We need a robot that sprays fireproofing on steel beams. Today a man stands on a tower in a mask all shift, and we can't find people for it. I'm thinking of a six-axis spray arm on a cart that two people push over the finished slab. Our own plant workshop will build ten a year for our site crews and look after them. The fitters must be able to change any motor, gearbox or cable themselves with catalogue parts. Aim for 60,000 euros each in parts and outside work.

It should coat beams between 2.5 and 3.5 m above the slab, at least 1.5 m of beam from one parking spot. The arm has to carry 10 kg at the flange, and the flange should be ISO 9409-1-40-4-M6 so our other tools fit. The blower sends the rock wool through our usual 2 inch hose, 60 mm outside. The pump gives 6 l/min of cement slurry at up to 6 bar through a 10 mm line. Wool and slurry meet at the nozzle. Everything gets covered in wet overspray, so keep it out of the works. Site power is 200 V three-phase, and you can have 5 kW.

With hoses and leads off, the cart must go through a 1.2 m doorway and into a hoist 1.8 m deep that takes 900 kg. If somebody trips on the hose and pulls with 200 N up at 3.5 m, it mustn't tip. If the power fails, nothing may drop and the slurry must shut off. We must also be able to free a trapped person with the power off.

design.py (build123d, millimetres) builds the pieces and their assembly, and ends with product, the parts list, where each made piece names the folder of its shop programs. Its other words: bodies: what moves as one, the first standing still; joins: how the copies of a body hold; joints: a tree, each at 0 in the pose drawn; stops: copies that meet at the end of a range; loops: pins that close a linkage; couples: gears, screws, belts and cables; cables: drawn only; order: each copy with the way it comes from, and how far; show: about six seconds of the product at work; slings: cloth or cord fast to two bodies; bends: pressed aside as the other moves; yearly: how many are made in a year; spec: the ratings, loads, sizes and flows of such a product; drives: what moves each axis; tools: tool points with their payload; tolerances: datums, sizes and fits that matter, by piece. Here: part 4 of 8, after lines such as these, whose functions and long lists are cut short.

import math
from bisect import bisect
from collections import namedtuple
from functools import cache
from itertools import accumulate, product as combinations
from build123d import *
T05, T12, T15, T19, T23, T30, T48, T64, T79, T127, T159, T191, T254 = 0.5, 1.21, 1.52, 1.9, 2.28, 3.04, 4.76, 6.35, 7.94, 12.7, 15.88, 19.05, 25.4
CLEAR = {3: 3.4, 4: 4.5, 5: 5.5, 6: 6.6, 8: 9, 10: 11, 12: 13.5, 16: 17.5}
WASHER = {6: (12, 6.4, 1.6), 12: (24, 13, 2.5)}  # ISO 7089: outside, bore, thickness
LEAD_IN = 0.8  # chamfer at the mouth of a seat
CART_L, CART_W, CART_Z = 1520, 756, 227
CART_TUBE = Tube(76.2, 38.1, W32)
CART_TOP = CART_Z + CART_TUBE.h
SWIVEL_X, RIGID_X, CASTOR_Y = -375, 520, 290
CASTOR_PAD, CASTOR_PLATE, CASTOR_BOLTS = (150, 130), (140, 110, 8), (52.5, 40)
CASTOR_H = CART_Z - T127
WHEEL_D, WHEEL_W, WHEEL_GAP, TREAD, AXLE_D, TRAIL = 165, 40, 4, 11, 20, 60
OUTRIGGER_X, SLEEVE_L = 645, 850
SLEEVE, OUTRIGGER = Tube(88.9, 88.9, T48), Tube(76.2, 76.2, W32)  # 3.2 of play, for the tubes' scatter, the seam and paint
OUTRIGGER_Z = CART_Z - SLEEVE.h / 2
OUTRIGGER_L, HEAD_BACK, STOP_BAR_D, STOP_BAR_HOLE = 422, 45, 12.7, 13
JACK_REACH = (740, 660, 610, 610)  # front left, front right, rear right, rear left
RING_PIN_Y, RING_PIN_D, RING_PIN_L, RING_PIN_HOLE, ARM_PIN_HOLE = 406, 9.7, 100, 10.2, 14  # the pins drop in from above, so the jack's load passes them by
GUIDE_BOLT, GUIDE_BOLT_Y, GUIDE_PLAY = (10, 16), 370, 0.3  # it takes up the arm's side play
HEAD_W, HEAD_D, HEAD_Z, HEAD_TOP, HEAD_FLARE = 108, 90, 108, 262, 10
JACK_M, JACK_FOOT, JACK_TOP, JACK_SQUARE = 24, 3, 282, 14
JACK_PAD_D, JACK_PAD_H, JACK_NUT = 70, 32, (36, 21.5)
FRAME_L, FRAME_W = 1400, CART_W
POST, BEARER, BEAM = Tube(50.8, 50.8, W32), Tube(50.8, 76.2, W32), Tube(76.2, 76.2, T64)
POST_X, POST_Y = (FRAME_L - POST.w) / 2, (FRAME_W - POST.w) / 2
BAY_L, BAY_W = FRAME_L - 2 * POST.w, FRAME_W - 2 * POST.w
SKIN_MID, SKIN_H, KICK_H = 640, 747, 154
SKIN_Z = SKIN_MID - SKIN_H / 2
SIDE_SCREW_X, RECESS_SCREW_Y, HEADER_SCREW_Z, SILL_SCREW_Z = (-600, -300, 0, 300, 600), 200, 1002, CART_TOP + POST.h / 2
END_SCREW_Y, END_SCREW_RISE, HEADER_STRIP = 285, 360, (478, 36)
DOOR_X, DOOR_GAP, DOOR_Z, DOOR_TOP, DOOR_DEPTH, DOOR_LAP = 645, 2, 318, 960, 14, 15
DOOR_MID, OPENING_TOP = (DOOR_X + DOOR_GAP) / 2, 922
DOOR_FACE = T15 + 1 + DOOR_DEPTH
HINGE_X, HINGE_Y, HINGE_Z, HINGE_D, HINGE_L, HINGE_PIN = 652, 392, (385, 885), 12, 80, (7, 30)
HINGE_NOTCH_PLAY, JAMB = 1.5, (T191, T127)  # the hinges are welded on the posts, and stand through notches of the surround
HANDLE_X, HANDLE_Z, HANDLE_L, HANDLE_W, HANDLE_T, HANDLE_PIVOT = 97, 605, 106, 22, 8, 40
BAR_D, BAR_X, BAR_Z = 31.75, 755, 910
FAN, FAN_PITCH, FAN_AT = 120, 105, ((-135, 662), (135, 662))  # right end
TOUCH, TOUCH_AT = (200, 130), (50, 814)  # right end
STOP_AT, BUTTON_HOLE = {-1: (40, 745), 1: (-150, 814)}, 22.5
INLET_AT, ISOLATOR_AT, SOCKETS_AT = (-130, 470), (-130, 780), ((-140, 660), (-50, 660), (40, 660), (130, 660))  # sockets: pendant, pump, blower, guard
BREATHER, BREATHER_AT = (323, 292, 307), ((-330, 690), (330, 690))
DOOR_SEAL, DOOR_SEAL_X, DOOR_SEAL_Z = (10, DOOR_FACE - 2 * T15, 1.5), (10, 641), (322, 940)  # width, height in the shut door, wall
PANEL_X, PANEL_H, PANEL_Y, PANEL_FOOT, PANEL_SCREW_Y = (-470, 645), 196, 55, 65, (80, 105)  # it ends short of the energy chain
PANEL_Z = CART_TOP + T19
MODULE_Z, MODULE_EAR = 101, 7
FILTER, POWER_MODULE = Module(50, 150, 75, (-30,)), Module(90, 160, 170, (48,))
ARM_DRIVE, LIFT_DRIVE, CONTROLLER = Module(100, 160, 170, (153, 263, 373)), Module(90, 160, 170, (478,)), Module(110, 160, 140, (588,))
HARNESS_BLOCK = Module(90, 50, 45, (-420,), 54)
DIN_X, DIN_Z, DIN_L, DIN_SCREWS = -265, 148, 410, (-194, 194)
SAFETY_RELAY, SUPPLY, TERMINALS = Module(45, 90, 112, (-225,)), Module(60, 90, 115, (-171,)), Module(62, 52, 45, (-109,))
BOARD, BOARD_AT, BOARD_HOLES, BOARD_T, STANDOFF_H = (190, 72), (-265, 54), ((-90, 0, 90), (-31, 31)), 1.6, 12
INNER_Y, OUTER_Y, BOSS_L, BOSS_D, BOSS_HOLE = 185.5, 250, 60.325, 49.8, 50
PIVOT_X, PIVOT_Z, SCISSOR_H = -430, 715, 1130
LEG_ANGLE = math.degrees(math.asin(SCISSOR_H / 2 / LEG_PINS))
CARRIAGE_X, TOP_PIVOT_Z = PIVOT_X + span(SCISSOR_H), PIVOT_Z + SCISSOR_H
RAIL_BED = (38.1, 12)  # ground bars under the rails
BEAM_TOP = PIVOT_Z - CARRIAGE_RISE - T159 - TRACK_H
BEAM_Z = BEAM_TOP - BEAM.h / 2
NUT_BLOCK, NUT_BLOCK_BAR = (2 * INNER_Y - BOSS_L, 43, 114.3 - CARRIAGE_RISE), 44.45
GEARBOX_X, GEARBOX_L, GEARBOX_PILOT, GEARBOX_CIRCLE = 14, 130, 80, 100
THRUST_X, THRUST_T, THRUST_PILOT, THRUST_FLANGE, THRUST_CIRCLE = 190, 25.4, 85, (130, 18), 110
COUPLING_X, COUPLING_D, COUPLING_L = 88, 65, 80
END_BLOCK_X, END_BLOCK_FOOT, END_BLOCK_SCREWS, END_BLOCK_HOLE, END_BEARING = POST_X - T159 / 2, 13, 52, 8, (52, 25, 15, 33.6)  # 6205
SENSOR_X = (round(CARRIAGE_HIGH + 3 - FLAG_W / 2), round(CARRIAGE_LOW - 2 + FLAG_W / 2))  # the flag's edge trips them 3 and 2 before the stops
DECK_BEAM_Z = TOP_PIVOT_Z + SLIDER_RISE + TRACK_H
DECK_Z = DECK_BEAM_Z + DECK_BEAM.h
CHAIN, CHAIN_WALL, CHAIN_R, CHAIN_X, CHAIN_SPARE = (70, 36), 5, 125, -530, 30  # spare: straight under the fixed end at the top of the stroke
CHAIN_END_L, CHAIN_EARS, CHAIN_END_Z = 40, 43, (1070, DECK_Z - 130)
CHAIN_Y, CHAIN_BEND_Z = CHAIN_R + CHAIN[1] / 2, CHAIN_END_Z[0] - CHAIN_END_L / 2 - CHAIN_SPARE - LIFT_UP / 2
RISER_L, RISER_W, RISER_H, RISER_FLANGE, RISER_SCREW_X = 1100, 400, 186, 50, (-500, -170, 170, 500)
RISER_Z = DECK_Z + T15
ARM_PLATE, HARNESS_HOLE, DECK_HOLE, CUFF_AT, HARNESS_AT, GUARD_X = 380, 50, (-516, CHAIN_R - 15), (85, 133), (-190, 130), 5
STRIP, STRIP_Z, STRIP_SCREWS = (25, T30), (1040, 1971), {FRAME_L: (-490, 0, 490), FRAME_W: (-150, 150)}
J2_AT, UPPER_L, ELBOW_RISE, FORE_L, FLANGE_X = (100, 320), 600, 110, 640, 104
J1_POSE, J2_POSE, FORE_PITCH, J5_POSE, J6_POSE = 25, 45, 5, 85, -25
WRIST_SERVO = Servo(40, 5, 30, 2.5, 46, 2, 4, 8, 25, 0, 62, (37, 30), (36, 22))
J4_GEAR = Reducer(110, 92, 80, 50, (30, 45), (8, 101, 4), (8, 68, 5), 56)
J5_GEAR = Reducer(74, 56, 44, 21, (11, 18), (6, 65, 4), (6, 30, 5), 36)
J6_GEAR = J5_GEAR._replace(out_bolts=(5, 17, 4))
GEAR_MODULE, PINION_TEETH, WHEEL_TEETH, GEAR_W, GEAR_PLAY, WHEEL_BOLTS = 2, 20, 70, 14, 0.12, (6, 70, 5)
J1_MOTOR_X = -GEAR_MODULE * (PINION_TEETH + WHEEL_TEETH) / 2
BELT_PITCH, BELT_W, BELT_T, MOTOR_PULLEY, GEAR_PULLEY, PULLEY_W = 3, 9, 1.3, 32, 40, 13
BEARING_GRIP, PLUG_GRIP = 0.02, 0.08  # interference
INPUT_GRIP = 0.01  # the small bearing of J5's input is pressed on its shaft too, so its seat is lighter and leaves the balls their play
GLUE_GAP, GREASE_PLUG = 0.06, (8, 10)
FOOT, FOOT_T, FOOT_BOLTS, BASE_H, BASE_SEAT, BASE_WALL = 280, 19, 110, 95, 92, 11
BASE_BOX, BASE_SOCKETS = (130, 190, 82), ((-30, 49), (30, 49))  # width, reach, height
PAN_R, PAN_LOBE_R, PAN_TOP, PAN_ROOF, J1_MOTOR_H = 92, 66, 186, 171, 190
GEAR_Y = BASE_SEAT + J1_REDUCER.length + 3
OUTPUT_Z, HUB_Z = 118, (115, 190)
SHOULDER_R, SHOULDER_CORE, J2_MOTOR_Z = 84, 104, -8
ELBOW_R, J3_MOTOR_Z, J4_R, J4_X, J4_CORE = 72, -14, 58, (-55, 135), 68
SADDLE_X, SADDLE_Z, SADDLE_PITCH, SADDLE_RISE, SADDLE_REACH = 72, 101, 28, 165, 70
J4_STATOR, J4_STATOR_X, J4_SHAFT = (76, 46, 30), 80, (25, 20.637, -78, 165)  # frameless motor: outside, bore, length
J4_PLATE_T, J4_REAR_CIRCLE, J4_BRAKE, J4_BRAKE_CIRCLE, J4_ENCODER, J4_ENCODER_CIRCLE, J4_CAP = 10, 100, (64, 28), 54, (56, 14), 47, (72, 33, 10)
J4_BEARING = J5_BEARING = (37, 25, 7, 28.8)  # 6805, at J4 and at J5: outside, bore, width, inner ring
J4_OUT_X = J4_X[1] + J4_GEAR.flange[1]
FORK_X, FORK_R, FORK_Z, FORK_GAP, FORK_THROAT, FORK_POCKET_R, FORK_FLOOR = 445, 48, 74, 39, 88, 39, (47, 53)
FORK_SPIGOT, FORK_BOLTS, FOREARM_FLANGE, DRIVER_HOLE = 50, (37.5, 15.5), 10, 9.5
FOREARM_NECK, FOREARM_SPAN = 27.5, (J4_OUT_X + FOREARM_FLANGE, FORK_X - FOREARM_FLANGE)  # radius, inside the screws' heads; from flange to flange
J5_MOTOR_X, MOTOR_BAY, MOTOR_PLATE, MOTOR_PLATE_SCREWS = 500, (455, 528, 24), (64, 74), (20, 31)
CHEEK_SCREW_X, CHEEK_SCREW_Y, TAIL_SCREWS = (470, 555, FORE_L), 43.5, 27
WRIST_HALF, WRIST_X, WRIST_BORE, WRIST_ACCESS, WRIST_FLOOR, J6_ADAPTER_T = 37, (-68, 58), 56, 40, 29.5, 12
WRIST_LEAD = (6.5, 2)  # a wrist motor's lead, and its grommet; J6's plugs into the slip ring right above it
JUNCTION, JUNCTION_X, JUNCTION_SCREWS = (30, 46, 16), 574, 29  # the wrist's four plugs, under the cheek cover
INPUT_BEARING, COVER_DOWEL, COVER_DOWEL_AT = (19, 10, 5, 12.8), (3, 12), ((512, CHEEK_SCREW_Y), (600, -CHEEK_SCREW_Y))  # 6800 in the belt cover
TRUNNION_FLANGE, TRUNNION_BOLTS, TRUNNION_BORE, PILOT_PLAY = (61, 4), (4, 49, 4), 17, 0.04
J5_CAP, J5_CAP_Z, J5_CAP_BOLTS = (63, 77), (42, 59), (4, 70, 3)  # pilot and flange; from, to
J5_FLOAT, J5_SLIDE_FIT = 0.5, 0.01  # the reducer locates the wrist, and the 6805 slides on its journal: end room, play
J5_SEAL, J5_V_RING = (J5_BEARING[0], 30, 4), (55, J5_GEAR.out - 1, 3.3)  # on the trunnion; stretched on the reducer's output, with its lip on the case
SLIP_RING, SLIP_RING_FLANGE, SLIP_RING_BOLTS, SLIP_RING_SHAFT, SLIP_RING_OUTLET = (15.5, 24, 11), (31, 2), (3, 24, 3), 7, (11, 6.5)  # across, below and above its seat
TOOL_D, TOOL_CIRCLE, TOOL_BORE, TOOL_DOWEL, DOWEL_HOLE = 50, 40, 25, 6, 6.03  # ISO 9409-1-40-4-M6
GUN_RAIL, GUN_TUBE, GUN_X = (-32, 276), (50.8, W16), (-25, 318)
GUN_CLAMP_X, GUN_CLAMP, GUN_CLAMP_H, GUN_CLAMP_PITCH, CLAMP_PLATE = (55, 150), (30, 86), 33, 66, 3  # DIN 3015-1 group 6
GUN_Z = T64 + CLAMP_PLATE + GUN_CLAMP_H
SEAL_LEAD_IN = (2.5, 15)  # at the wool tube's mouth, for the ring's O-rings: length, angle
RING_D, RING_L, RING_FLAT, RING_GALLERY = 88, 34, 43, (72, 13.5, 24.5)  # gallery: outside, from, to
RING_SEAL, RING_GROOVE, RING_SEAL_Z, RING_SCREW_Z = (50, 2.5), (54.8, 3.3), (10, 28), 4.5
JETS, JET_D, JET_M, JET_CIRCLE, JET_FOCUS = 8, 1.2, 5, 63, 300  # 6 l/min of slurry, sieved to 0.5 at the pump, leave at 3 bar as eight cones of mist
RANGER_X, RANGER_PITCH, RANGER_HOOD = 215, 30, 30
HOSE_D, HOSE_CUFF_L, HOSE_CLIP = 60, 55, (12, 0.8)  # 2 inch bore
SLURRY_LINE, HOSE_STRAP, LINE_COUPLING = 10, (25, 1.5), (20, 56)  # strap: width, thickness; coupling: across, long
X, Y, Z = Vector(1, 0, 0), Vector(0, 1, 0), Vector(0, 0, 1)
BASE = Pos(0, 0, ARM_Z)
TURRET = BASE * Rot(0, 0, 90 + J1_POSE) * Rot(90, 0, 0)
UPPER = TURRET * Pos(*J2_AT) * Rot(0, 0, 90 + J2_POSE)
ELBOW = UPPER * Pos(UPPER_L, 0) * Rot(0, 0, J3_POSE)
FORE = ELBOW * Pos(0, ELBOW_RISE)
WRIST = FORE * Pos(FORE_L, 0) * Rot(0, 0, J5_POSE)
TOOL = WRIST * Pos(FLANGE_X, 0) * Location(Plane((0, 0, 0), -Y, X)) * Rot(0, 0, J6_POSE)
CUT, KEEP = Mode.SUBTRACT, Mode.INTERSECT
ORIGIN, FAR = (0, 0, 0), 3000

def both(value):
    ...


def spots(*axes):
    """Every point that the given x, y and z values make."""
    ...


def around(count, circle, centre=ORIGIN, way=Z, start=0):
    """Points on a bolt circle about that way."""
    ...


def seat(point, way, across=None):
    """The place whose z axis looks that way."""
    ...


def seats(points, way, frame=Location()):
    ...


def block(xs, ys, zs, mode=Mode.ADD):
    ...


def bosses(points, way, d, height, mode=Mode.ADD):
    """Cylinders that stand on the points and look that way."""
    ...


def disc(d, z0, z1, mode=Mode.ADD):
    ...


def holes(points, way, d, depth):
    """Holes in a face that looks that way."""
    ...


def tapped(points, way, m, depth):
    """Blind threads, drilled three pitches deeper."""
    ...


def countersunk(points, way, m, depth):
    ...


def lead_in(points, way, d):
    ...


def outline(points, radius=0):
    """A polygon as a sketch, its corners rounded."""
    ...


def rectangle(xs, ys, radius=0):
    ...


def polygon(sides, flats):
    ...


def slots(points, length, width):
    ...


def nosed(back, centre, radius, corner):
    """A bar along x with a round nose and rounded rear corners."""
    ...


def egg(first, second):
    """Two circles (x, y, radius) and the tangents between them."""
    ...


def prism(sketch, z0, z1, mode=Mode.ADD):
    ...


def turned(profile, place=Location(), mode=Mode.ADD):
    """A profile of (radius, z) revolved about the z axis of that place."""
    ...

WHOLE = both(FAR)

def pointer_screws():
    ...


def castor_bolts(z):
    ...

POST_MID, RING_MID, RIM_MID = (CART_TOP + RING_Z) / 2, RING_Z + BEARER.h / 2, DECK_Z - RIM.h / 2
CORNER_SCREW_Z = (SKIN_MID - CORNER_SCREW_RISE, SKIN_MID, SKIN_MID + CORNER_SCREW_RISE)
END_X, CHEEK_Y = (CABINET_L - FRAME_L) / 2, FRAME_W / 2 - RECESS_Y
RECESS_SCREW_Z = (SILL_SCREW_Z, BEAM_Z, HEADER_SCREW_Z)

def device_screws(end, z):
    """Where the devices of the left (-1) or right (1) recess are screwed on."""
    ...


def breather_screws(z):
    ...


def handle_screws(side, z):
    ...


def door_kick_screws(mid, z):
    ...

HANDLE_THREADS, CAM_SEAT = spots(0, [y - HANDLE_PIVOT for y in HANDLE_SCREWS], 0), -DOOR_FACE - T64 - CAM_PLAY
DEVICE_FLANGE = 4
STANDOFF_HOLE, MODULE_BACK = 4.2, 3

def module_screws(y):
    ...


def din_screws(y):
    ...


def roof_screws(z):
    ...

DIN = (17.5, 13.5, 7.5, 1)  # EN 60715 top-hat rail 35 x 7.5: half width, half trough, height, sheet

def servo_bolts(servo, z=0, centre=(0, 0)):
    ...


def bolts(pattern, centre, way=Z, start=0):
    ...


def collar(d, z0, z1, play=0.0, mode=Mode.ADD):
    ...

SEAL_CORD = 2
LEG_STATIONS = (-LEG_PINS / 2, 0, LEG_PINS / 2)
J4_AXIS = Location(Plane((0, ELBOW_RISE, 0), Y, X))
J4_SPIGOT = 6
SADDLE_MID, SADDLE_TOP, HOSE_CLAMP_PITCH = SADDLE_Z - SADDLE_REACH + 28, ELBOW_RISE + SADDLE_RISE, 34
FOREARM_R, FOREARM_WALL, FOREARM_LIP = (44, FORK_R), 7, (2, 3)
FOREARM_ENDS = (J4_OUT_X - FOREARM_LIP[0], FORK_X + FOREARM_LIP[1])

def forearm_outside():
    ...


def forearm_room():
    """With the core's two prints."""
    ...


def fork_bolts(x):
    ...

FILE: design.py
def forearm_cuts():
    """The turned faces of both flanges, each as the profile of what is cut away."""
    neck, (rear, front), (z0, z1), (r0, r1) = FOREARM_NECK, FOREARM_SPAN, FOREARM_ENDS, FOREARM_R
    recess, spigot = (J4_GEAR.out + 0.04) / 2, (FORK_SPIGOT - 0.04) / 2
    return ([(0, z0 - 9), (60, z0 - 9), (60, rear + 4.15), (neck + 1, rear + 4.15), (neck + 1, rear), (r0, rear), (r0, z0), (recess, z0), (recess, J4_OUT_X), (0, J4_OUT_X)],
            [(0, z1), (spigot - 0.6, z1), (spigot, z1 - 0.6), (spigot, FORK_X), (r1, FORK_X), (r1, front), (neck + 1, front), (neck + 1, front - 4.15), (60, front - 4.15),
                (60, z1 + 9), (0, z1 + 9)])


@cache
def make_forearm():
    """z runs along the forearm."""
    with BuildPart() as part:
        add(forearm_outside())
        add(forearm_room(), mode=CUT)
        for profile in forearm_cuts():
            turned(profile, mode=CUT)
        holes(bolts(J4_GEAR.out_bolts, (0, 0, J4_OUT_X)), -Z, CLEAR[5], FOREARM_FLANGE)
        holes(spots(both(FORK_BOLTS[0]), both(FORK_BOLTS[1]), FORK_X), Z, CLEAR[6], FOREARM_FLANGE)
        holes(bolts(J4_GEAR.out_bolts, (0, 0, FORK_X)), Z, DRIVER_HOLE, FOREARM_FLANGE + 5)
    return part.part


def cheek_screws(z):
    return spots(CHEEK_SCREW_X, both(CHEEK_SCREW_Y), z)


def motor_plate_screws(z, x=J5_MOTOR_X):
    return spots([x + v for v in both(MOTOR_PLATE_SCREWS[0])], both(MOTOR_PLATE_SCREWS[1]), z)


def junction_screws(z, x=JUNCTION_X):
    return spots(x, both(JUNCTION_SCREWS), z)


def cover_dowels(z, side=1):
    return [Vector(x, side * y, z) for x, y in COVER_DOWEL_AT]


FORK_CORNER, FORK_CABLE = 10, 22


def fork_outline(inset=0):
    return nosed(FORK_X + inset, FORE_L, FORK_R - inset, FORK_CORNER if inset else 3)


def fork_bay():
    return rectangle(MOTOR_BAY[:2], both(MOTOR_BAY[2]), FORK_CORNER)


def fork_slot():
    return rectangle((FORE_L - FORK_THROAT, FORE_L + 2 * FORK_R), both(FORK_GAP), FORK_CORNER)


@cache
def make_wrist_fork():
    with BuildPart() as part:
        prism(fork_outline(), *both(FORK_Z))
        extrude(Plane.XZ * fork_slot(), FORK_R, both=True, mode=CUT)
        for floor, side in zip(FORK_FLOOR, (-1, 1)):
            prism(fork_outline(FORK_R - FORK_POCKET_R), side * floor, side * FORK_Z, CUT)
            tapped(cheek_screws(side * FORK_Z), Z * side, 3, 8)
        prism(fork_bay(), *both(FORK_Z), CUT)
        bosses([(FORE_L, 0, 0)], -Z, J5_GEAR.spigot, FORK_Z, CUT)
        holes(bolts(J5_GEAR.case_bolts, (FORE_L, 0, -FORK_FLOOR[0])), -Z, 4, FORK_FLOOR[0] - FORK_GAP)
        tapped(motor_plate_screws(-FORK_FLOOR[0]), -Z, 4, 9)
        bosses([(FORE_L, 0, 0)], Z, J5_CAP[0], FORK_Z, CUT)
        lead_in([(FORE_L, 0, FORK_FLOOR[1])], Z, J5_CAP[0])
        tapped(bolts(J5_CAP_BOLTS, (FORE_L, 0, FORK_FLOOR[1]), Z, 45), Z, J5_CAP_BOLTS[2], 8)
        tapped(junction_screws(FORK_FLOOR[1]), Z, 3, 7)
        holes(cover_dowels(-FORK_Z, -1), -Z, COVER_DOWEL[0], 10)
        holes([(FORK_X, 0, 0)], -X, FORK_SPIGOT, FOREARM_LIP[1] + 0.5)
        holes([(FORK_X, 0, 0)], -X, FORK_CABLE, MOTOR_BAY[0] - FORK_X + 5)
        tapped(fork_bolts(FORK_X), -X, 6, 12)
    return part.part


@cache
def make_cheek_cover():
    with BuildPart() as part:
        prism(fork_outline(), 0, T30)
        countersunk(cheek_screws(T30), Z, 3, T30)
    return part.part


@cache
def make_belt_cover():
    """Dowelled to the fork, it carries the outer end of J5's input shaft, so that the belt's pull stays off the wave generator."""
    with BuildPart() as part:
        prism(fork_outline(), 0, T79)
        countersunk(cheek_screws(T79), Z, 3, T79)
        holes(cover_dowels(T79), Z, COVER_DOWEL[0] + 0.02, T79)
        holes([(FORE_L, 0, 0)], -Z, INPUT_BEARING[0] - INPUT_GRIP, INPUT_BEARING[2])
        holes([(FORE_L, 0, 0)], -Z, INPUT_BEARING[0] - 3, INPUT_BEARING[2] + 1)
        lead_in([(FORE_L, 0, 0)], -Z, INPUT_BEARING[0] - INPUT_GRIP)
    return part.part


@cache
def make_wrist_junction():
    """Drawn with its plugs in."""
    with BuildPart() as part:
        length, width, height = JUNCTION
        block(both(6), both(JUNCTION_SCREWS + 4), (0, 3))
        block(both(length / 2), both(width / 2), (0, height))
        bosses(spots(-length / 2, (-15, 0, 15), height / 2), -X, 12, 12)
        bosses([(length / 2, 0, height / 2)], X, 12, 12)
        holes(junction_screws(3, 0), Z, CLEAR[3], 3)
    return part.part


@cache
def make_motor_plate():
    """Its slots set the belt's tension."""
    with BuildPart() as part:
        prism(rectangle(*(both(v / 2) for v in MOTOR_PLATE), 4), 0, T48)
        disc(WRIST_SERVO.pilot + 0.3, 0, T48, CUT)
        holes(servo_bolts(WRIST_SERVO, T48), Z, WRIST_SERVO.m, T48)
        prism(slots([(p.X, p.Y) for p in motor_plate_screws(0, 0)], 8.5, CLEAR[4]), 0, T48, CUT)
    return part.part


def pulley_r(teeth):
    return teeth * BELT_PITCH / (2 * math.pi) - 0.38


@cache
def make_pulley(teeth, bore):
    with BuildPart() as part:
        r = pulley_r(teeth)
        disc(2 * r, 0, PULLEY_W)
        bosses(around(teeth, 2 * r - 0.4), Z, 1.7, PULLEY_W, CUT)
        for z in (0, PULLEY_W - 1.5):
            disc(2 * r + 5, z, z + 1.5)
        disc(bore, 0, PULLEY_W, CUT)
    return part.part


@cache
def make_belt():
    with BuildPart() as part:
        loop = lambda t: egg((FORE_L, 0, pulley_r(GEAR_PULLEY) + t), (J5_MOTOR_X, 0, pulley_r(MOTOR_PULLEY) + t))
        prism(loop(BELT_T) - loop(0), *both(BELT_W / 2))
    return part.part


def wrist_section():
    return rectangle(both(WRIST_HALF), both(WRIST_HALF), 12)


def tail_screws(z):
    return spots(both(TAIL_SCREWS), both(TAIL_SCREWS), z)


def trunnion_screws(z):
    return bolts(TRUNNION_BOLTS, (0, 0, z), Z, 45)


@cache
def make_wrist_body():
    with BuildPart() as part:
        rear, front = WRIST_X
        extrude(Plane.YZ.offset(rear) * wrist_section(), front - rear, dir=X)
        holes([(front, 0, 0)], X, WRIST_BORE, front - rear)
        holes([(0, 0, WRIST_HALF)], Z, WRIST_ACCESS, WRIST_HALF + WRIST_FLOOR)
        lead_in([(0, 0, WRIST_HALF)], Z, WRIST_ACCESS)
        tapped(trunnion_screws(WRIST_HALF), Z, TRUNNION_BOLTS[2], 8)
        holes([(0, 0, -WRIST_HALF)], -Z, J5_GEAR.out + 0.04, 1)
        holes(bolts(J5_GEAR.out_bolts, (0, 0, -WRIST_HALF)), -Z, CLEAR[5], WRIST_HALF - WRIST_FLOOR)
        tapped(bolts(J6_GEAR.case_bolts, (front, 0, 0), X), X, 4, 12)
        tapped(spots(rear, both(TAIL_SCREWS), both(TAIL_SCREWS)), -X, 3, 8)
    return part.part


@cache
def make_tail_cover():
    with BuildPart() as part:
        prism(wrist_section(), 0, T30)
        countersunk(tail_screws(T30), Z, 3, T30)
    return part.part


TRUNNION_NECK, TRUNNION_SHOULDER = WRIST_HALF + TRUNNION_FLANGE[1], J5_CAP_Z[0] + J5_SEAL[2] + 0.5
J5_BEARING_Z = TRUNNION_SHOULDER + J5_FLOAT
J5_BEARING_TOP = J5_BEARING_Z + J5_BEARING[2]


@cache
def make_trunnion():
    """Pilot and journal are push fits, so no press force passes through the reducer; with four screws out, the J5 output screws lie open."""
    with BuildPart() as part:
        bore, pilot, flange, land, journal = (d / 2 for d in (TRUNNION_BORE, WRIST_ACCESS - PILOT_PLAY, TRUNNION_FLANGE[0], J5_SEAL[1], J5_BEARING[1] - J5_SLIDE_FIT))
        shoulder, top = TRUNNION_SHOULDER, J5_BEARING_TOP
        turned([(bore, WRIST_FLOOR), (pilot - LEAD_IN, WRIST_FLOOR), (pilot, WRIST_FLOOR + LEAD_IN), (pilot, WRIST_HALF), (flange, WRIST_HALF), (flange, TRUNNION_NECK),
                (land, TRUNNION_NECK), (land, shoulder - LEAD_IN), (land - LEAD_IN, shoulder), (journal, shoulder), (journal, top - 0.5), (journal - 0.5, top), (bore, top)])
        countersunk(trunnion_screws(TRUNNION_NECK), Z, TRUNNION_BOLTS[2], TRUNNION_FLANGE[1])
    return part.part


@cache
def make_j5_cap():
    with BuildPart() as part:
        pilot, rim, seat_r, hole = (d / 2 for d in (J5_CAP[0] - PILOT_PLAY, J5_CAP[1], J5_BEARING[0] - BEARING_GRIP, SLIP_RING[0] + 0.3))
        (low, top), floor, relief = J5_CAP_Z, J5_BEARING_TOP + 1, seat_r - 2
        turned([(seat_r + 0.5, low), (pilot - LEAD_IN, low), (pilot, low + LEAD_IN), (pilot, FORK_FLOOR[1]), (rim, FORK_FLOOR[1]), (rim, top), (hole, top), (hole, floor),
                (relief, floor), (relief, J5_BEARING_TOP), (seat_r, J5_BEARING_TOP), (seat_r, low + 0.5)])
        holes(bolts(J5_CAP_BOLTS, (0, 0, top), Z, 45), Z, CLEAR[J5_CAP_BOLTS[2]], top - FORK_FLOOR[1])
        holes(bolts(SLIP_RING_BOLTS, (0, 0, top)), Z, SLIP_RING_BOLTS[2], top - floor)
    return part.part


@cache
def make_slip_ring_case():
    with BuildPart() as part:
        (d, below, above), (flange, t), (reach, height) = SLIP_RING, SLIP_RING_FLANGE, SLIP_RING_OUTLET
        disc(d, -below, above)
        disc(flange, 0, t)
        bosses([(0, 0, height)], -X, WRIST_LEAD[0] + 1, reach)
        disc(SLIP_RING_SHAFT + 0.1, -below, -2, CUT)
        collar(SLIP_RING_SHAFT + 3, 4 - below, -4, 0.1, CUT)
        holes(bolts(SLIP_RING_BOLTS, (0, 0, t)), Z, CLEAR[SLIP_RING_BOLTS[2]], t)
    return part.part

@cache
def make_slip_ring_rotor():
    """The rubber liner of the trunnion turns it."""
    with BuildPart() as part:
        disc(SLIP_RING_SHAFT, WRIST_FLOOR - J5_CAP_Z[1], -4)
        collar(SLIP_RING_SHAFT + 3, 4 - SLIP_RING[1], -4)
    return part.part


def j6_motor_screws():
    return [p.rotate(Axis.Z, 90) for p in servo_bolts(WRIST_SERVO)]


@cache
def make_j6_adapter():
    with BuildPart() as part:
        r, step = J6_GEAR.d / 2, J6_ADAPTER_T - J6_GEAR.length + J6_GEAR.flange[1] - 0.5
        turned([(WRIST_SERVO.pilot / 2, 0), (r, 0), (r, J6_ADAPTER_T), (J6_GEAR.spigot / 2, J6_ADAPTER_T), (J6_GEAR.spigot / 2, step), (WRIST_SERVO.pilot / 2, step)])
        holes(bolts(J6_GEAR.case_bolts, ORIGIN), -Z, CLEAR[4], J6_ADAPTER_T)
        holes(j6_motor_screws(), -Z, WRIST_SERVO.m, step)
    return part.part


J6_OUT_X = WRIST_X[1] + J6_ADAPTER_T + J6_GEAR.flange[1]
TOOL_T, TOOL_RECESS = FLANGE_X - J6_OUT_X, 9


def tool_bolts(z):
    return around(4, TOOL_CIRCLE, (0, 0, z), Z, 45)


@cache
def make_tool_flange():
    """ISO 9409-1-40-4-M6."""
    with BuildPart() as part:
        r, pilot = TOOL_D / 2, (J6_GEAR.out + 0.04) / 2
        turned([(0, -TOOL_T), (pilot, -TOOL_T), (pilot, -TOOL_T - 1.5), (r, -TOOL_T - 1.5), (r, -0.5), (r - 0.5, 0), (TOOL_BORE / 2, 0), (TOOL_BORE / 2, -TOOL_RECESS),
            (0, -TOOL_RECESS)])
        holes(bolts(J6_GEAR.out_bolts, (0, 0, -TOOL_RECESS)), Z, CLEAR[4], TOOL_T)
        tapped(tool_bolts(0), Z, 6, 9.5)
        holes([(TOOL_CIRCLE / 2, 0, 0)], Z, TOOL_DOWEL, TOOL_T + 2)
    return part.part


# ================================================================ gun: x is the way of the spray
def clamp_screws(x, z):
    return spots(x, both(GUN_CLAMP_PITCH / 2), z)


def ranger_screws(z):
    return spots([RANGER_X + v for v in both(RANGER_PITCH / 2)], 0, z)


@cache
def make_gun_rail():
    with BuildPart() as part:
        wide = GUN_CLAMP[1] / 2
        side = [(GUN_RAIL[0], 28), (-10, 28), (TOOL_CIRCLE / 2, wide), (GUN_CLAMP_X[1] + 20, wide), (GUN_CLAMP_X[1] + 55, 20), (GUN_RAIL[1], 20)]
        prism(outline([*side, *((x, -y) for x, y in side[::-1])], 6), 0, T64)
        holes(tool_bolts(T64), Z, CLEAR[6], T64)
        holes([(TOOL_CIRCLE / 2, 0, T64)], Z, DOWEL_HOLE, T64)
        holes(clamp_screws(GUN_CLAMP_X, T64), Z, 6, T64)
        holes(ranger_screws(T64), Z, 4, T64)
    return part.part


@cache
def make_tube_clamp():
    """One half of a DIN 3015 clamp; z = 0 is the tube's axis."""
    with BuildPart() as part:
        prism(rectangle(both(GUN_CLAMP[0] / 2), both(GUN_CLAMP[1] / 2), 6), 0.5, GUN_CLAMP_H)
        holes([(GUN_CLAMP[0], 0, 0)], X, GUN_TUBE[0], 2 * GUN_CLAMP[0])
        holes(clamp_screws(0, GUN_CLAMP_H), Z, CLEAR[6], GUN_CLAMP_H)
    return part.part


@cache
def make_clamp_plate():
    with BuildPart() as part:
        prism(rectangle(both(GUN_CLAMP[0] / 2), both(GUN_CLAMP[1] / 2 - 2), 3), 0, CLAMP_PLATE)
        holes(clamp_screws(0, CLAMP_PLATE), Z, 7, CLAMP_PLATE)
    return part.part


@cache
def make_hose_clip():
    with BuildPart() as part:
        width, band = HOSE_CLIP
        disc(HOSE_D + 2 * band, *both(width / 2))
        bosses([(-HOSE_D / 2 - 5, -12, 0)], Y, 10, 24)
        disc(HOSE_D, *both(width), CUT)
    return part.part


LINE_OFF = (HOSE_D + SLURRY_LINE) / 2


@cache
def make_hose_strap():
    """It binds the slurry line, which lies toward +x, to the wool hose."""
    with BuildPart() as part:
        loop = lambda t: egg((0, 0, HOSE_D / 2 + t), (LINE_OFF, 0, SLURRY_LINE / 2 + t))
        prism(loop(HOSE_STRAP[1]) - loop(0), *both(HOSE_STRAP[0] / 2))
    return part.part


@cache
def make_line_coupling():
    with BuildPart() as part:
        r, half, bore = LINE_COUPLING[0] / 2, LINE_COUPLING[1] / 2, SLURRY_LINE / 2
        turned([(bore, -half), (r - 3, -half), (r - 3, 10 - half), (r, 13 - half), (r, half - 13), (r - 3, half - 10), (r - 3, half), (bore, half)])
    return part.part


@cache
def make_wool_tube():
    with BuildPart() as part:
        r, a, (rear, front), (length, angle) = GUN_TUBE[0] / 2, GUN_TUBE[0] / 2 - GUN_TUBE[1], GUN_X, SEAL_LEAD_IN
        turned([(a, rear), (r, rear), (r, front - length), (r - length * math.tan(math.radians(angle)), front), (a, front)])
    return part.part


RING_X, RING_INLET_Z = GUN_X[1] - 4 - RING_L, sum(RING_GALLERY[1:]) / 2


def jets():
    """The mouth of each jet and the way that it sprays."""
    return [(at, (Z * (RING_L + JET_FOCUS) - at).normalized()) for at in around(JETS, JET_CIRCLE, (0, 0, RING_L), Z, 180 / JETS)]


@cache
def make_spray_ring():
    """It sits on the wool tube between two O-rings. With two set screws eased it pulls off, and its gallery lies open to be washed out."""
    with BuildPart() as part:
        bore, r, (gallery, z0, z1) = GUN_TUBE[0] / 2 + 0.1, RING_D / 2, RING_GALLERY
        turned([(bore + LEAD_IN, 0), (r - 1, 0), (r, 1), (r, RING_L - 1), (r - 1, RING_L), (bore, RING_L), (bore, LEAD_IN)])
        disc(gallery, z0, z1, CUT)
        for z in RING_SEAL_Z:
            disc(RING_GROOVE[0], *(z + v for v in both(RING_GROOVE[1] / 2)), CUT)
        for at, way in jets():
            holes([at + way], way, JET_M, RING_L - z1 + 2)
        block(WHOLE, (RING_FLAT, r), WHOLE, CUT)
        holes([(0, RING_FLAT, RING_INLET_Z)], Y, 10, RING_FLAT - gallery / 2 + 1)
        for way in (X, -X):
            holes([way * r + Z * RING_SCREW_Z], way, 5, r - bore + 1)
    return part.part


JET_TIP = (7, 0.8, 5.8)  # thread, foot and top of its hexagon


@cache
def make_jet_tip():
    """Drawn without the swirl vane inside."""
    with BuildPart() as part:
        thread, foot, top = JET_TIP
        disc(JET_M, -thread, foot)
        prism(polygon(6, 8), foot, top)
        disc(2.5, -thread, top - 1.5, CUT)
        disc(JET_D, 0, top, CUT)
    return part.part


SLURRY_BORE, VALVE_H, ELBOW_STUD, ACTUATOR = 6.35, 14, 8, (52, 44, 42)


@cache
def make_hose_elbow():
    """Its stud is tightened on the sealing washer; the elbow then swivels toward the valve."""
    with BuildPart() as part:
        disc(10, -ELBOW_STUD, 0)
        prism(polygon(6, 16), 0, 19)
        bosses([(0, 0, 11)], -X, 14, 26)
        disc(SLURRY_BORE, -ELBOW_STUD, 15, CUT)
        bosses([(0, 0, 11)], -X, SLURRY_BORE - 0.35, 26, CUT)
    return part.part


VALVE_FOOT, VALVE_TOP = CLAMP_PLATE, VALVE_H + 12 + ACTUATOR[2]


def valve_plug(play, mode):
    collar(15, VALVE_H - 7, VALVE_H + 7, play, mode)
    disc(7 + 2 * play, VALVE_H, VALVE_TOP + 1, mode)


@cache
def make_valve_body():
    """With its actuator, whose spring shuts the valve when the 24 V fail."""
    with BuildPart() as part:
        block(both(GUN_CLAMP[0] / 2), both(GUN_CLAMP[1] / 2), (0, VALVE_FOOT))
        block(both(20), both(12), (VALVE_FOOT, VALVE_H + 12))
        prism(rectangle(*(both(v / 2) for v in ACTUATOR[:2]), 6), VALVE_H + 12, VALVE_TOP)
        bosses([(-40, 0, VALVE_H)], X, 12, 80)
        for way in (X, -X):
            extrude(seat(way * 27 + Z * VALVE_H, way) * polygon(6, 17), 13)
        holes([(40, 0, VALVE_H)], X, SLURRY_BORE, 80)
        valve_plug(0.05, CUT)
        holes(clamp_screws(0, VALVE_FOOT), Z, CLEAR[6], VALVE_FOOT)
    return part.part


@cache
def make_valve_plug():
    with BuildPart() as part:
        valve_plug(0, Mode.ADD)
        prism(rectangle(both(16), both(5), 3), VALVE_TOP + 0.5, VALVE_TOP + 5)  # shows how it stands
        holes([(10, 0, VALVE_H)], X, SLURRY_BORE, 20)
    return part.part


RANGER_H = 26


@cache
def make_rangefinder():
    """It measures the beam before a pass, with wool and slurry off; while the gun sprays, the shutter in its hood is closed. Drawn open."""
    with BuildPart() as part:
        prism(rectangle((-30, 30 + RANGER_HOOD), both(20), 4), -RANGER_H, 0)
        block((30, 30 + RANGER_HOOD), both(17), (3 - RANGER_H, -3), CUT)
        block((32, 32 + RANGER_H - 7), both(16), (-5, -3))
        holes(spots(30, both(9), -RANGER_H / 2), X, 12, 2)
        holes([p - X * RANGER_X for p in ranger_screws(0)], Z, CLEAR[4], RANGER_H)
    return part.part


# ================================================================ where the pieces stand
HERE, OVER, SIDE = Location(), Rot(180, 0, 0), (-1, 1)


def twice(*places):
    """At the front or right, then turned to the opposite side."""
    return [turn * place for turn in (HERE, Rot(0, 0, 180)) for place in places]


def along(y, z):
    return twice(Pos(0, -y, z))


def across(x, z):
    return twice(Rot(0, 0, 90) * Pos(0, -x, z))


def on(frames, points, way=Z):
    """Screws and the like at these points of each frame, their heads looking that way."""
    return [place for frame in (frames if isinstance(frames, list) else [frames]) for place in seats(points, way, frame)]


def shifted(frames, *places):
    return [frame * place for frame in (frames if isinstance(frames, list) else [frames]) for place in places]


Fixing = namedtuple("Fixing", "tube place grip")


def fixings(tube, frames, points, way, grip, numbers=(1, 2)):
    """Rivet nuts in these copies of a tube, and the thickness that their screws hold."""
    return [Fixing(f"{tube}-{n}", place, grip) for n, frame in zip(numbers, frames) for place in on(frame, points, way)]


def heads(row):
    return [fixing.place * Pos(0, 0, fixing.grip) for fixing in row]


# cart
SWIVELS, RIGIDS = ([Pos(x, y, 0) for y in both(CASTOR_Y)] for x in (SWIVEL_X, RIGID_X))
SWIVEL_AXLES, RIGID_AXLES = on(SWIVELS, [(TRAIL, 0, WHEEL_D / 2)], Y), on(RIGIDS, [(0, 0, WHEEL_D / 2)], Y)
TWIN = [Pos(0, 0, z) for z in both((WHEEL_W + WHEEL_GAP) / 2)]
QUARTERS = ((-1, -1), (1, -1), (1, 1), (-1, 1))
SLEEVES = [Pos(side * OUTRIGGER_X, 0, OUTRIGGER_Z) * Rot(0, 0, -90 * side) for side in SIDE]
JACKS = [Pos(x * OUTRIGGER_X, y * reach, 0) * Rot(0, 0, -90 * y) for (x, y), reach in zip(QUARTERS, JACK_REACH)]

# cabinet: front and back, right and left
SIDES, ENDS = twice(seat((0, -FRAME_W / 2, 0), -Y)), twice(seat((FRAME_L / 2, 0, 0), X))
FRONT, (RIGHT_FACE, LEFT_FACE) = SIDES[0], shifted(ENDS, Pos(0, 0, T23))
CORNERS = [turn * Pos(FRAME_L / 2, -FRAME_W / 2) for turn in (HERE, OVER, Rot(0, 0, 180), Rot(0, 180, 0))]
HINGES = [Pos(side * HINGE_X, -HINGE_Y, z) for side in SIDE for z in HINGE_Z]
STOP_BUTTONS = [LEFT_FACE * Pos(*STOP_AT[-1]), RIGHT_FACE * Pos(*STOP_AT[1])]
PANEL = Pos(0, PANEL_Y, PANEL_Z)
ROOF = Pos(0, 0, BEAM_Z - BEAM.h / 2 - T12)
PANEL_FACE = PANEL * seat(ORIGIN, -Y)
HANDLES = [FRONT * Pos(x, HANDLE_Z + HANDLE_PIVOT, DOOR_FACE) for x in both(HANDLE_X)]
CAMS = [handle * Pos(0, 0, CAM_SEAT - T64) * Rot(0, 0, turn) for handle, turn in zip(HANDLES, (0, 180))]
END_SCREWS = on(ENDS, spots(both(END_SCREW_Y), (SKIN_MID, SKIN_MID + END_SCREW_RISE), END_X))
CORNER_FIXINGS = [fixing for z, grip in zip(CORNER_SCREW_Z, (T15 + T12, T15, T15))
                  for fixing in fixings("Post", shifted(Pos(0, 0, z), *CORNERS), [(-POST.w / 2, 0, 0)], -Y, grip, (2, 3, 4, 1))]
RECESS_FIXINGS = [fixing for tube, z, grip in zip(("End sill", "Bearer", "Top end rail"), RECESS_SCREW_Z, (T23 + T12, T23, T23 + T15))
                  for fixing in fixings(tube, ENDS, spots(both(RECESS_SCREW_Y), z, 0), Z, grip)]
SIDE_FIXINGS = fixings("Sill", SIDES, spots(SIDE_SCREW_X, SILL_SCREW_Z, 0), Z, T15 + T12) + fixings("Top rail", SIDES, spots(SIDE_SCREW_X, HEADER_SCREW_Z, 0), Z, T15)
PANEL_FIXINGS = fixings("Cross rail", [Pos(x, 0, PANEL_Z) for x in (SWIVEL_X, RIGID_X)], spots(0, PANEL_SCREW_Y, 0), Z, T23)
END_FIXINGS = fixings("Bearer", [Pos(POST_X, 0, BEAM_TOP)], spots(0, both(END_BLOCK_SCREWS), 0), Z, T15 + END_BLOCK_FOOT + WASHER[6][2])
EARTH_X, EARTH_Z = 550, 450
EARTHS = {"Post": seat((-POST_X, POST.w / 2 - POST_Y, EARTH_Z - POST.w), Y, X), "Mounting plate": PANEL_FACE * Pos(TERMINALS.xs[0], BOARD_AT[1]),
          "Operator panel": ENDS[0] * Pos(60, EARTH_Z) * OVER, "Connector panel": ENDS[1] * Pos(60, EARTH_Z) * OVER,
          "Back panel": SIDES[1] * Pos(EARTH_X, EARTH_Z) * OVER, "Door surround": FRONT * Pos(-EARTH_X, DOOR_TOP - 5) * OVER,
          "Left door": FRONT * Pos(-EARTH_X, EARTH_Z, DOOR_FACE - T15) * OVER, "Right door": FRONT * Pos(EARTH_X, EARTH_Z, DOOR_FACE - T15) * Rot(0, 180, 0),
          "Upper chain bracket": seat((CHAIN_X - 100, CHAIN_Y, DECK_Z - 40), -Y)}  # each has an earth stud of its own


def mounted(module, z):
    return [PANEL_FACE * Pos(x, z) for x in module.xs]


# lifter: the legs in the order lower inner, lower outer, upper outer, upper inner
SCISSOR_X = (PIVOT_X + CARRIAGE_X) / 2
LEGS = [Pos(SCISSOR_X, 0, PIVOT_Z + SCISSOR_H * share) * Rot(0, lean * LEG_ANGLE, 0) for share, lean in ((0.25, -1), (0.25, 1), (0.75, 1), (0.75, -1))]
INNER_LEGS, OUTER_LEGS = [LEGS[0], LEGS[3]], LEGS[1:3]


def eyes(legs, y):
    return [leg * seat((x, side * y, 0), Y * side) for leg in legs for x in LEG_STATIONS for side in SIDE]


def lugs(x, y, z, foot):
    return [seat((x, side * y, z), Y * side, X * side * foot) for side in SIDE]


BASE_LUGS, CARRIAGE_LUGS = lugs(PIVOT_X, OUTER_Y, PIVOT_Z, -1), lugs(CARRIAGE_X, INNER_Y, PIVOT_Z, -1)
DECK_LUGS, SLIDER_LUGS = lugs(PIVOT_X, INNER_Y, TOP_PIVOT_Z, 1), lugs(CARRIAGE_X, OUTER_Y, TOP_PIVOT_Z, 1)
PINS = shifted([*eyes(OUTER_LEGS, OUTER_Y), *BASE_LUGS, *SLIDER_LUGS], Pos(0, 0, BOSS_L / 2))
BEDS = [*(Pos(0, y, BEAM_TOP) for y in both(OUTER_Y)), *(Pos(0, y, DECK_BEAM_Z) * OVER for y in both(OUTER_Y))]
TRACKS = shifted(BEDS, Pos(0, 0, RAIL_BED[1]))
BLOCKS = shifted(TRACKS, Pos(CARRIAGE_X, 0))
PROP_SEAT = Pos(0, -OUTER_Y, BEAM_Z - BEAM.h / 2) * OVER
POINTERS = twice(seat((0, -CART_W / 2, CART_TOP), -Y), seat((CART_L / 2, 0, CART_TOP), X))
CHAIN_ENDS = [seat((CHAIN_X, side * CHAIN_Y, z), Y * -side) for side, z in zip(SIDE, CHAIN_END_Z)]
DECK_GLAND = Pos(*DECK_HOLE, RISER_Z)
GUN_GLAND, HARNESS_GLAND = seats([(x, -RISER_W / 2, RISER_Z + z) for x, z in (CUFF_AT, HARNESS_AT)], -Y)
LIFT_AXIS = seat((0, 0, PIVOT_Z), X)
NUT, THRUST, COUPLING, GEARBOX, FAR_END = (LIFT_AXIS * Pos(0, 0, x) for x in (CARRIAGE_X + NUT_BLOCK[1] / 2, THRUST_X, COUPLING_X, GEARBOX_X, END_BLOCK_X))
LIFT_MOTOR = GEARBOX * Pos(0, 0, -GEARBOX_L)
SENSORS = [Pos(x, -BEAM.w / 2 - OUTER_Y, BEAM_TOP) * Rot(0, 0, 180) for x in SENSOR_X]
SKIRT_FACES = {FRAME_L: along(FRAME_W / 2, 0), FRAME_W: across(FRAME_L / 2, 0)}


def strip_fixings(z, *rails):
    return [fixing for rail, (length, faces) in zip(rails, SKIRT_FACES.items()) for fixing in fixings(rail, faces, spots(STRIP_SCREWS[length], 0, z), -Y, T05 + STRIP[1])]


LOWER_FIXINGS, UPPER_FIXINGS = strip_fixings(STRIP_Z[0], "Top rail", "Top end rail"), strip_fixings(STRIP_Z[1], "Rim rail", "Rim end rail")
RIVET_NUTS = {"Frame rivet nut": CORNER_FIXINGS + RECESS_FIXINGS + SIDE_FIXINGS + LOWER_FIXINGS, "Large rivet nut": PANEL_FIXINGS + END_FIXINGS,
    "Rim rivet nut": UPPER_FIXINGS}


# arm
SWING = BASE * Rot(0, 0, 90 + J1_POSE)
BASE_REAR = BASE * seat((0, -BASE_BOX[1], 0), -Y)
J1_OUT, J1_CASE = (frame * Pos(0, 0, BASE_SEAT) for frame in (BASE, SWING))
J1_MOTOR = SWING * Pos(J1_MOTOR_X, 0, J1_MOTOR_H) * Rot(0, 180, 0)
J1_ROTOR = J1_MOTOR * Rot(0, 0, 180 / PINION_TEETH)
PINION = J1_ROTOR * Pos(0, 0, J1_MOTOR_H - GEAR_Y - GEAR_W)
J2_OUT, J2_CASE = UPPER * Pos(0, 0, OUTPUT_Z) * OVER, TURRET * Pos(*J2_AT, OUTPUT_Z) * OVER
J3_OUT, J3_CASE = UPPER * Pos(UPPER_L, 0, OUTPUT_Z) * OVER, ELBOW * Pos(0, 0, OUTPUT_Z) * OVER
J2_MOTOR, J3_MOTOR = TURRET * Pos(*J2_AT, J2_MOTOR_Z) * Rot(0, 0, -90), ELBOW * Pos(0, 0, J3_MOTOR_Z)
J4 = ELBOW * J4_AXIS
J4_CASE, J4_REAR = J4 * Pos(0, 0, J4_OUT_X) * OVER, J4 * Pos(0, 0, J4_X[0])
J4_BACK, J4_BRAKE_SEAT = J4_REAR * Pos(0, 0, -J4_PLATE_T), J4_REAR * Pos(0, 0, J4_SPIGOT)
J5_OUT, J5_CASE = (frame * Pos(0, 0, 1 - WRIST_HALF) * OVER for frame in (WRIST, FORE * Pos(FORE_L, 0)))
J5_MOTOR = FORE * Pos(J5_MOTOR_X, 0, -FORK_FLOOR[0]) * Rot(0, 180, 0)
BELT_Z = -65
J5_SIDE = FORE * Pos(FORE_L, 0)
J5_CAP_FACE = J5_SIDE * Pos(0, 0, J5_CAP_Z[1])
CHEEKS = shifted([FORE * OVER, FORE], Pos(0, 0, FORK_Z))
TAIL, J6_SEAT, J6_CASE = WRIST * seat((WRIST_X[0], 0, 0), -X), WRIST * seat((WRIST_X[1], 0, 0), X), WRIST * seat((J6_OUT_X, 0, 0), -X)
J6_OUT = TOOL * Pos(0, 0, -TOOL_T) * OVER
J6_MOTOR, WRIST_PLUGS = J6_SEAT * Rot(0, 0, 90), FORE * Pos(JUNCTION_X, 0, FORK_FLOOR[1])
SADDLE = ELBOW * seat((SADDLE_X, SADDLE_TOP, SADDLE_MID), Y)
GUN, GUN_CLAMPS = TOOL * seat((0, 0, GUN_Z), X), [TOOL * Pos(x, 0, GUN_Z) for x in GUN_CLAMP_X]
VALVE, RANGER = GUN_CLAMPS[1] * Pos(0, 0, GUN_CLAMP_H), TOOL * Pos(RANGER_X, 0)
RING, RING_INLET = GUN * Pos(0, 0, RING_X), TOOL * Pos(RING_X + RING_INLET_Z, 0, GUN_Z + RING_FLAT)
SKIRT_FRAME, HOOD_FRAME = BASE * seat(ORIGIN, Y, Z), TURRET * Rot(0, 0, 90)


def hose_run(before, at, after, toward):
    """The place on a hose between two others: z runs along it, x looks toward the line that is bound to it."""
    way = (Vector(after) - Vector(before)).normalized()
    return seat(at, way, toward - way * toward.dot(way))


# the wool hose from the gun to the saddle, and from there to the floor
GUN_LOOP = ((-215, 180, 3200), (-250, 150, 3120), (-240, 115, 3040), (-200, 50, 2990), (-140, -35, 3000), (-85, -110, 3050), (-38, -160, 3120), (20, -200, 3190), (75, -225, 3245))
HOSE_FALL = ((240, -370, 3155), (275, -430, 2900), (600, -229, 2502), (710, -235, 2275), (826, -233, 2058), (850, -323, 1062), (860, -326, 798), (890, -346, 536),
             (960, -390, 303), (1080, -487, 127), (1117, -678, HOSE_D / 2), (1049, -974, HOSE_D / 2), (1066, -1161, HOSE_D / 2))
STRAPS = [hose_run(*run[k - 1:k + 2], toward) for run, k, toward in ((GUN_LOOP, 1, Y), (GUN_LOOP, 5, -Z), (HOSE_FALL, 1, -X), (HOSE_FALL, 3, -Y), (HOSE_FALL, 6, -Y))]
LINE_JOINT = hose_run((-15, -400, 3012), (74, -480, 2927), (170, -480, 2915), Z)


def motor_screws(frame, servo):
    return on(frame, servo_bolts(servo, -servo.flange), -Z)


def case_screws(frame, reducer, face=0):
    """On the case's flange, from the output's side (0) or the motor's (1)."""
    return on(frame, bolts(reducer.case_bolts, (0, 0, reducer.flange[face])), Z if face else -Z)


def output_screws(frame, reducer, grip):
    return on(frame, bolts(reducer.out_bolts, (0, 0, -grip)), -Z)


def plugs(frame, ports):
    return [frame * seat(at - way, way) for at, way, _ in ports]


RACE_GAP, GLUED_BORE, SEAL_RISE = 0.1, J4_SHAFT[0] + GLUE_GAP, 0.4 * SEAL_CORD

PLACES = {
    # cart
    "Cart rail": along((CART_W - CART_TUBE.w) / 2, CART_Z + CART_TUBE.h / 2),
    "Cart end rail": across((CART_L - CART_TUBE.w) / 2, CART_Z + CART_TUBE.h / 2),
    "Cross rail": [Pos(x, 0, CART_Z + CART_TUBE.h / 2) * Rot(0, 0, 90) for x in (SWIVEL_X, RIGID_X)],
    "Castor pad": shifted(SWIVELS + RIGIDS, Pos(0, 0, CASTOR_H)),
    "Pointer": POINTERS,
    "Pointer screw": on(POINTERS, pointer_screws()),
    "Floor sheet": [Pos(0, 0, CART_TOP)],
    "Outrigger sleeve": SLEEVES,
    "Sleeve cap": [seat((x * OUTRIGGER_X, y * CART_W / 2, CART_Z), Y * y, X * -y) for x, y in QUARTERS],
    "Stop bar": seats(spots(both(OUTRIGGER_X), 0, OUTRIGGER_Z), X),
    "Guide bolt": on(SLEEVES, spots(both(GUIDE_BOLT_Y), OUTRIGGER.w / 2 + GUIDE_PLAY + GUIDE_BOLT[1], 0), Y),
    "Guide nut": on(SLEEVES, spots(both(GUIDE_BOLT_Y), SLEEVE.w / 2, 0), Y),
    "Outrigger arm": shifted(JACKS, Pos(HEAD_BACK + OUTRIGGER_L / 2, 0, OUTRIGGER_Z)),
    "Outrigger head": shifted(JACKS, Pos(0, 0, HEAD_Z + T254)),
    "Jack plate": shifted(JACKS, Pos(0, 0, HEAD_Z)),
    "Jack screw": shifted(JACKS, Pos(0, 0, JACK_FOOT)),
    "Jack pad": JACKS,
    "Jack lock nut": shifted(JACKS, Pos(0, 0, JACK_PAD_H)),
    "Ring pin": [Pos(x * OUTRIGGER_X, y * RING_PIN_Y, CART_Z + T48) for x, y in QUARTERS],
    "Swivel plate": SWIVELS,
    "Swivel fork": SWIVELS,
    "Swivel wheel": SWIVEL_AXLES,
    "Swivel tyre": shifted(SWIVEL_AXLES, *TWIN),
    "Fixed fork": RIGIDS,
    "Fixed wheel": RIGID_AXLES,
    "Fixed tyre": shifted(RIGID_AXLES, *TWIN),
    "Castor bolt": on(SWIVELS + RIGIDS, castor_bolts(CASTOR_H - CASTOR_PLATE[2]), -Z),
    # load frame
    "Post": [seat((x * POST_X, y * POST_Y, POST_MID), Y * y, Z) for x, y in QUARTERS],
    "Top rail": along(POST_Y, RING_MID),
    "Top end rail": across(POST_X, RING_MID),
    "Sill": along(POST_Y, SILL_SCREW_Z),
    "End sill": across(POST_X, SILL_SCREW_Z),
    "Bearer": across(POST_X, BEAM_Z),
    "Lift beam": [Pos(0, y, BEAM_Z) for y in both(OUTER_Y)],
    "Door jamb": [Pos(x, -FRAME_W / 2) for x in both((BAY_L - JAMB[0]) / 2)],
    "Frame rivet nut": [fixing.place for fixing in RIVET_NUTS["Frame rivet nut"]],
    "Large rivet nut": [fixing.place for fixing in RIVET_NUTS["Large rivet nut"]],
    # cabinet
    "Corner skin": shifted(Pos(0, 0, SKIN_MID), *CORNERS),
    "End top": twice(Pos(FRAME_L / 2, 0, SKIN_Z + SKIN_H)),
    "Operator panel": ENDS[:1],
    "Connector panel": ENDS[1:],
    "Push bar": [seat((x, 0, BAR_Z), Y, -Z) for x in both(-BAR_X)],
    "Door surround": SIDES[:1],
    "Door post": [FRONT * Pos(0, 0, -T64)],
    "Back panel": SIDES[1:],
    "Breather": [SIDES[1] * Pos(*at, T15) for at in BREATHER_AT],
    "Breather screw": on(SIDES[1], breather_screws(T15 + DEVICE_FLANGE)),
    "Breather nut": on(SIDES[1], breather_screws(0), -Z),
    "Left door": [FRONT],
    "Right door": [FRONT],
    "Door seal": [FRONT * Pos(x, 0, DOOR_FACE - T15) for x in both(sum(DOOR_SEAL_X) / 2)],
    "Corner kick plate": shifted(Pos(0, 0, CORNER_SCREW_Z[0]), *CORNERS),
    "Recess kick plate": [RIGHT_FACE, LEFT_FACE],
    "Recess header": [RIGHT_FACE, LEFT_FACE],
    "Front kick plate": [FRONT * Pos(0, 0, T15)],
    "Back kick plate": [SIDES[1] * Pos(0, 0, T15)],
    "Door kick plate": [FRONT * Pos(x, 0, DOOR_FACE) for x in both(DOOR_MID)],
    "Corner screw": heads(CORNER_FIXINGS),
    "End screw": END_SCREWS,
    "End nut": shifted(END_SCREWS, Pos(0, 0, -T15) * OVER),
    "Recess screw": heads(RECESS_FIXINGS),
    "Side screw": heads(SIDE_FIXINGS),
    "Hinge pin half": HINGES,
    "Hinge socket half": [*HINGES[:2], *shifted(HINGES[2:], Rot(0, 0, 180))],
    "Handle plate": HANDLES,
    "Handle lever": HANDLES,
    "Latch cam": CAMS,
    "Cam washer": shifted(CAMS, OVER),
    "Cam screw, thread lock": on(CAMS, [(0, 0, -WASHER[6][2])], -Z),
    "Handle screw": [p for side in SIDE for p in on(FRONT, handle_screws(side, DOOR_FACE - T15), -Z)],
    "Door nut": [p for x in both(DOOR_MID) for p in on(FRONT, door_kick_screws(x, DOOR_FACE - T15), -Z)],
    "Door screw, thread lock": [p for x in both(DOOR_MID) for p in on(FRONT, door_kick_screws(x, DOOR_FACE + T12))],
    "Mains inlet": [LEFT_FACE * Pos(*INLET_AT)],
    "Isolator": [LEFT_FACE * Pos(*ISOLATOR_AT)],
    "Signal socket": [LEFT_FACE * Pos(*at) for at in SOCKETS_AT],
    "Stop button": STOP_BUTTONS,
    "Button nut": shifted(STOP_BUTTONS, Pos(0, 0, -T23) * OVER),
    "Filter fan": [RIGHT_FACE * Pos(*at) for at in FAN_AT],
    "Touch panel": [RIGHT_FACE * Pos(*TOUCH_AT)],
    "Device screw": on(RIGHT_FACE, device_screws(1, DEVICE_FLANGE)) + on(LEFT_FACE, device_screws(-1, DEVICE_FLANGE)),
    "Device nut": on(ENDS[0], device_screws(1, 0), -Z) + on(ENDS[1], device_screws(-1, 0), -Z),
    # electrics
    "Mounting plate": [PANEL],
    "Mounting screw, thread lock": heads(PANEL_FIXINGS),
    "Switchboard roof": [ROOF],
    "Roof screw": on(ROOF, roof_screws(0), -Z),
    "Plate nut": on(PANEL, [*module_screws(T23), *din_screws(T23)], Y),
    "Mains filter": mounted(FILTER, MODULE_Z),
    "Power module": mounted(POWER_MODULE, MODULE_Z),
    "Arm drive": mounted(ARM_DRIVE, MODULE_Z),
    "Lift drive": mounted(LIFT_DRIVE, MODULE_Z),
    "Controller": mounted(CONTROLLER, MODULE_Z),
    "Harness block": mounted(HARNESS_BLOCK, HARNESS_BLOCK.z),
    "Module screw": on(PANEL, module_screws(-MODULE_BACK), -Y),
    "DIN rail": [PANEL_FACE * Pos(DIN_X, DIN_Z)],
    "DIN rail screw": on(PANEL, din_screws(-DIN[3]), -Y),
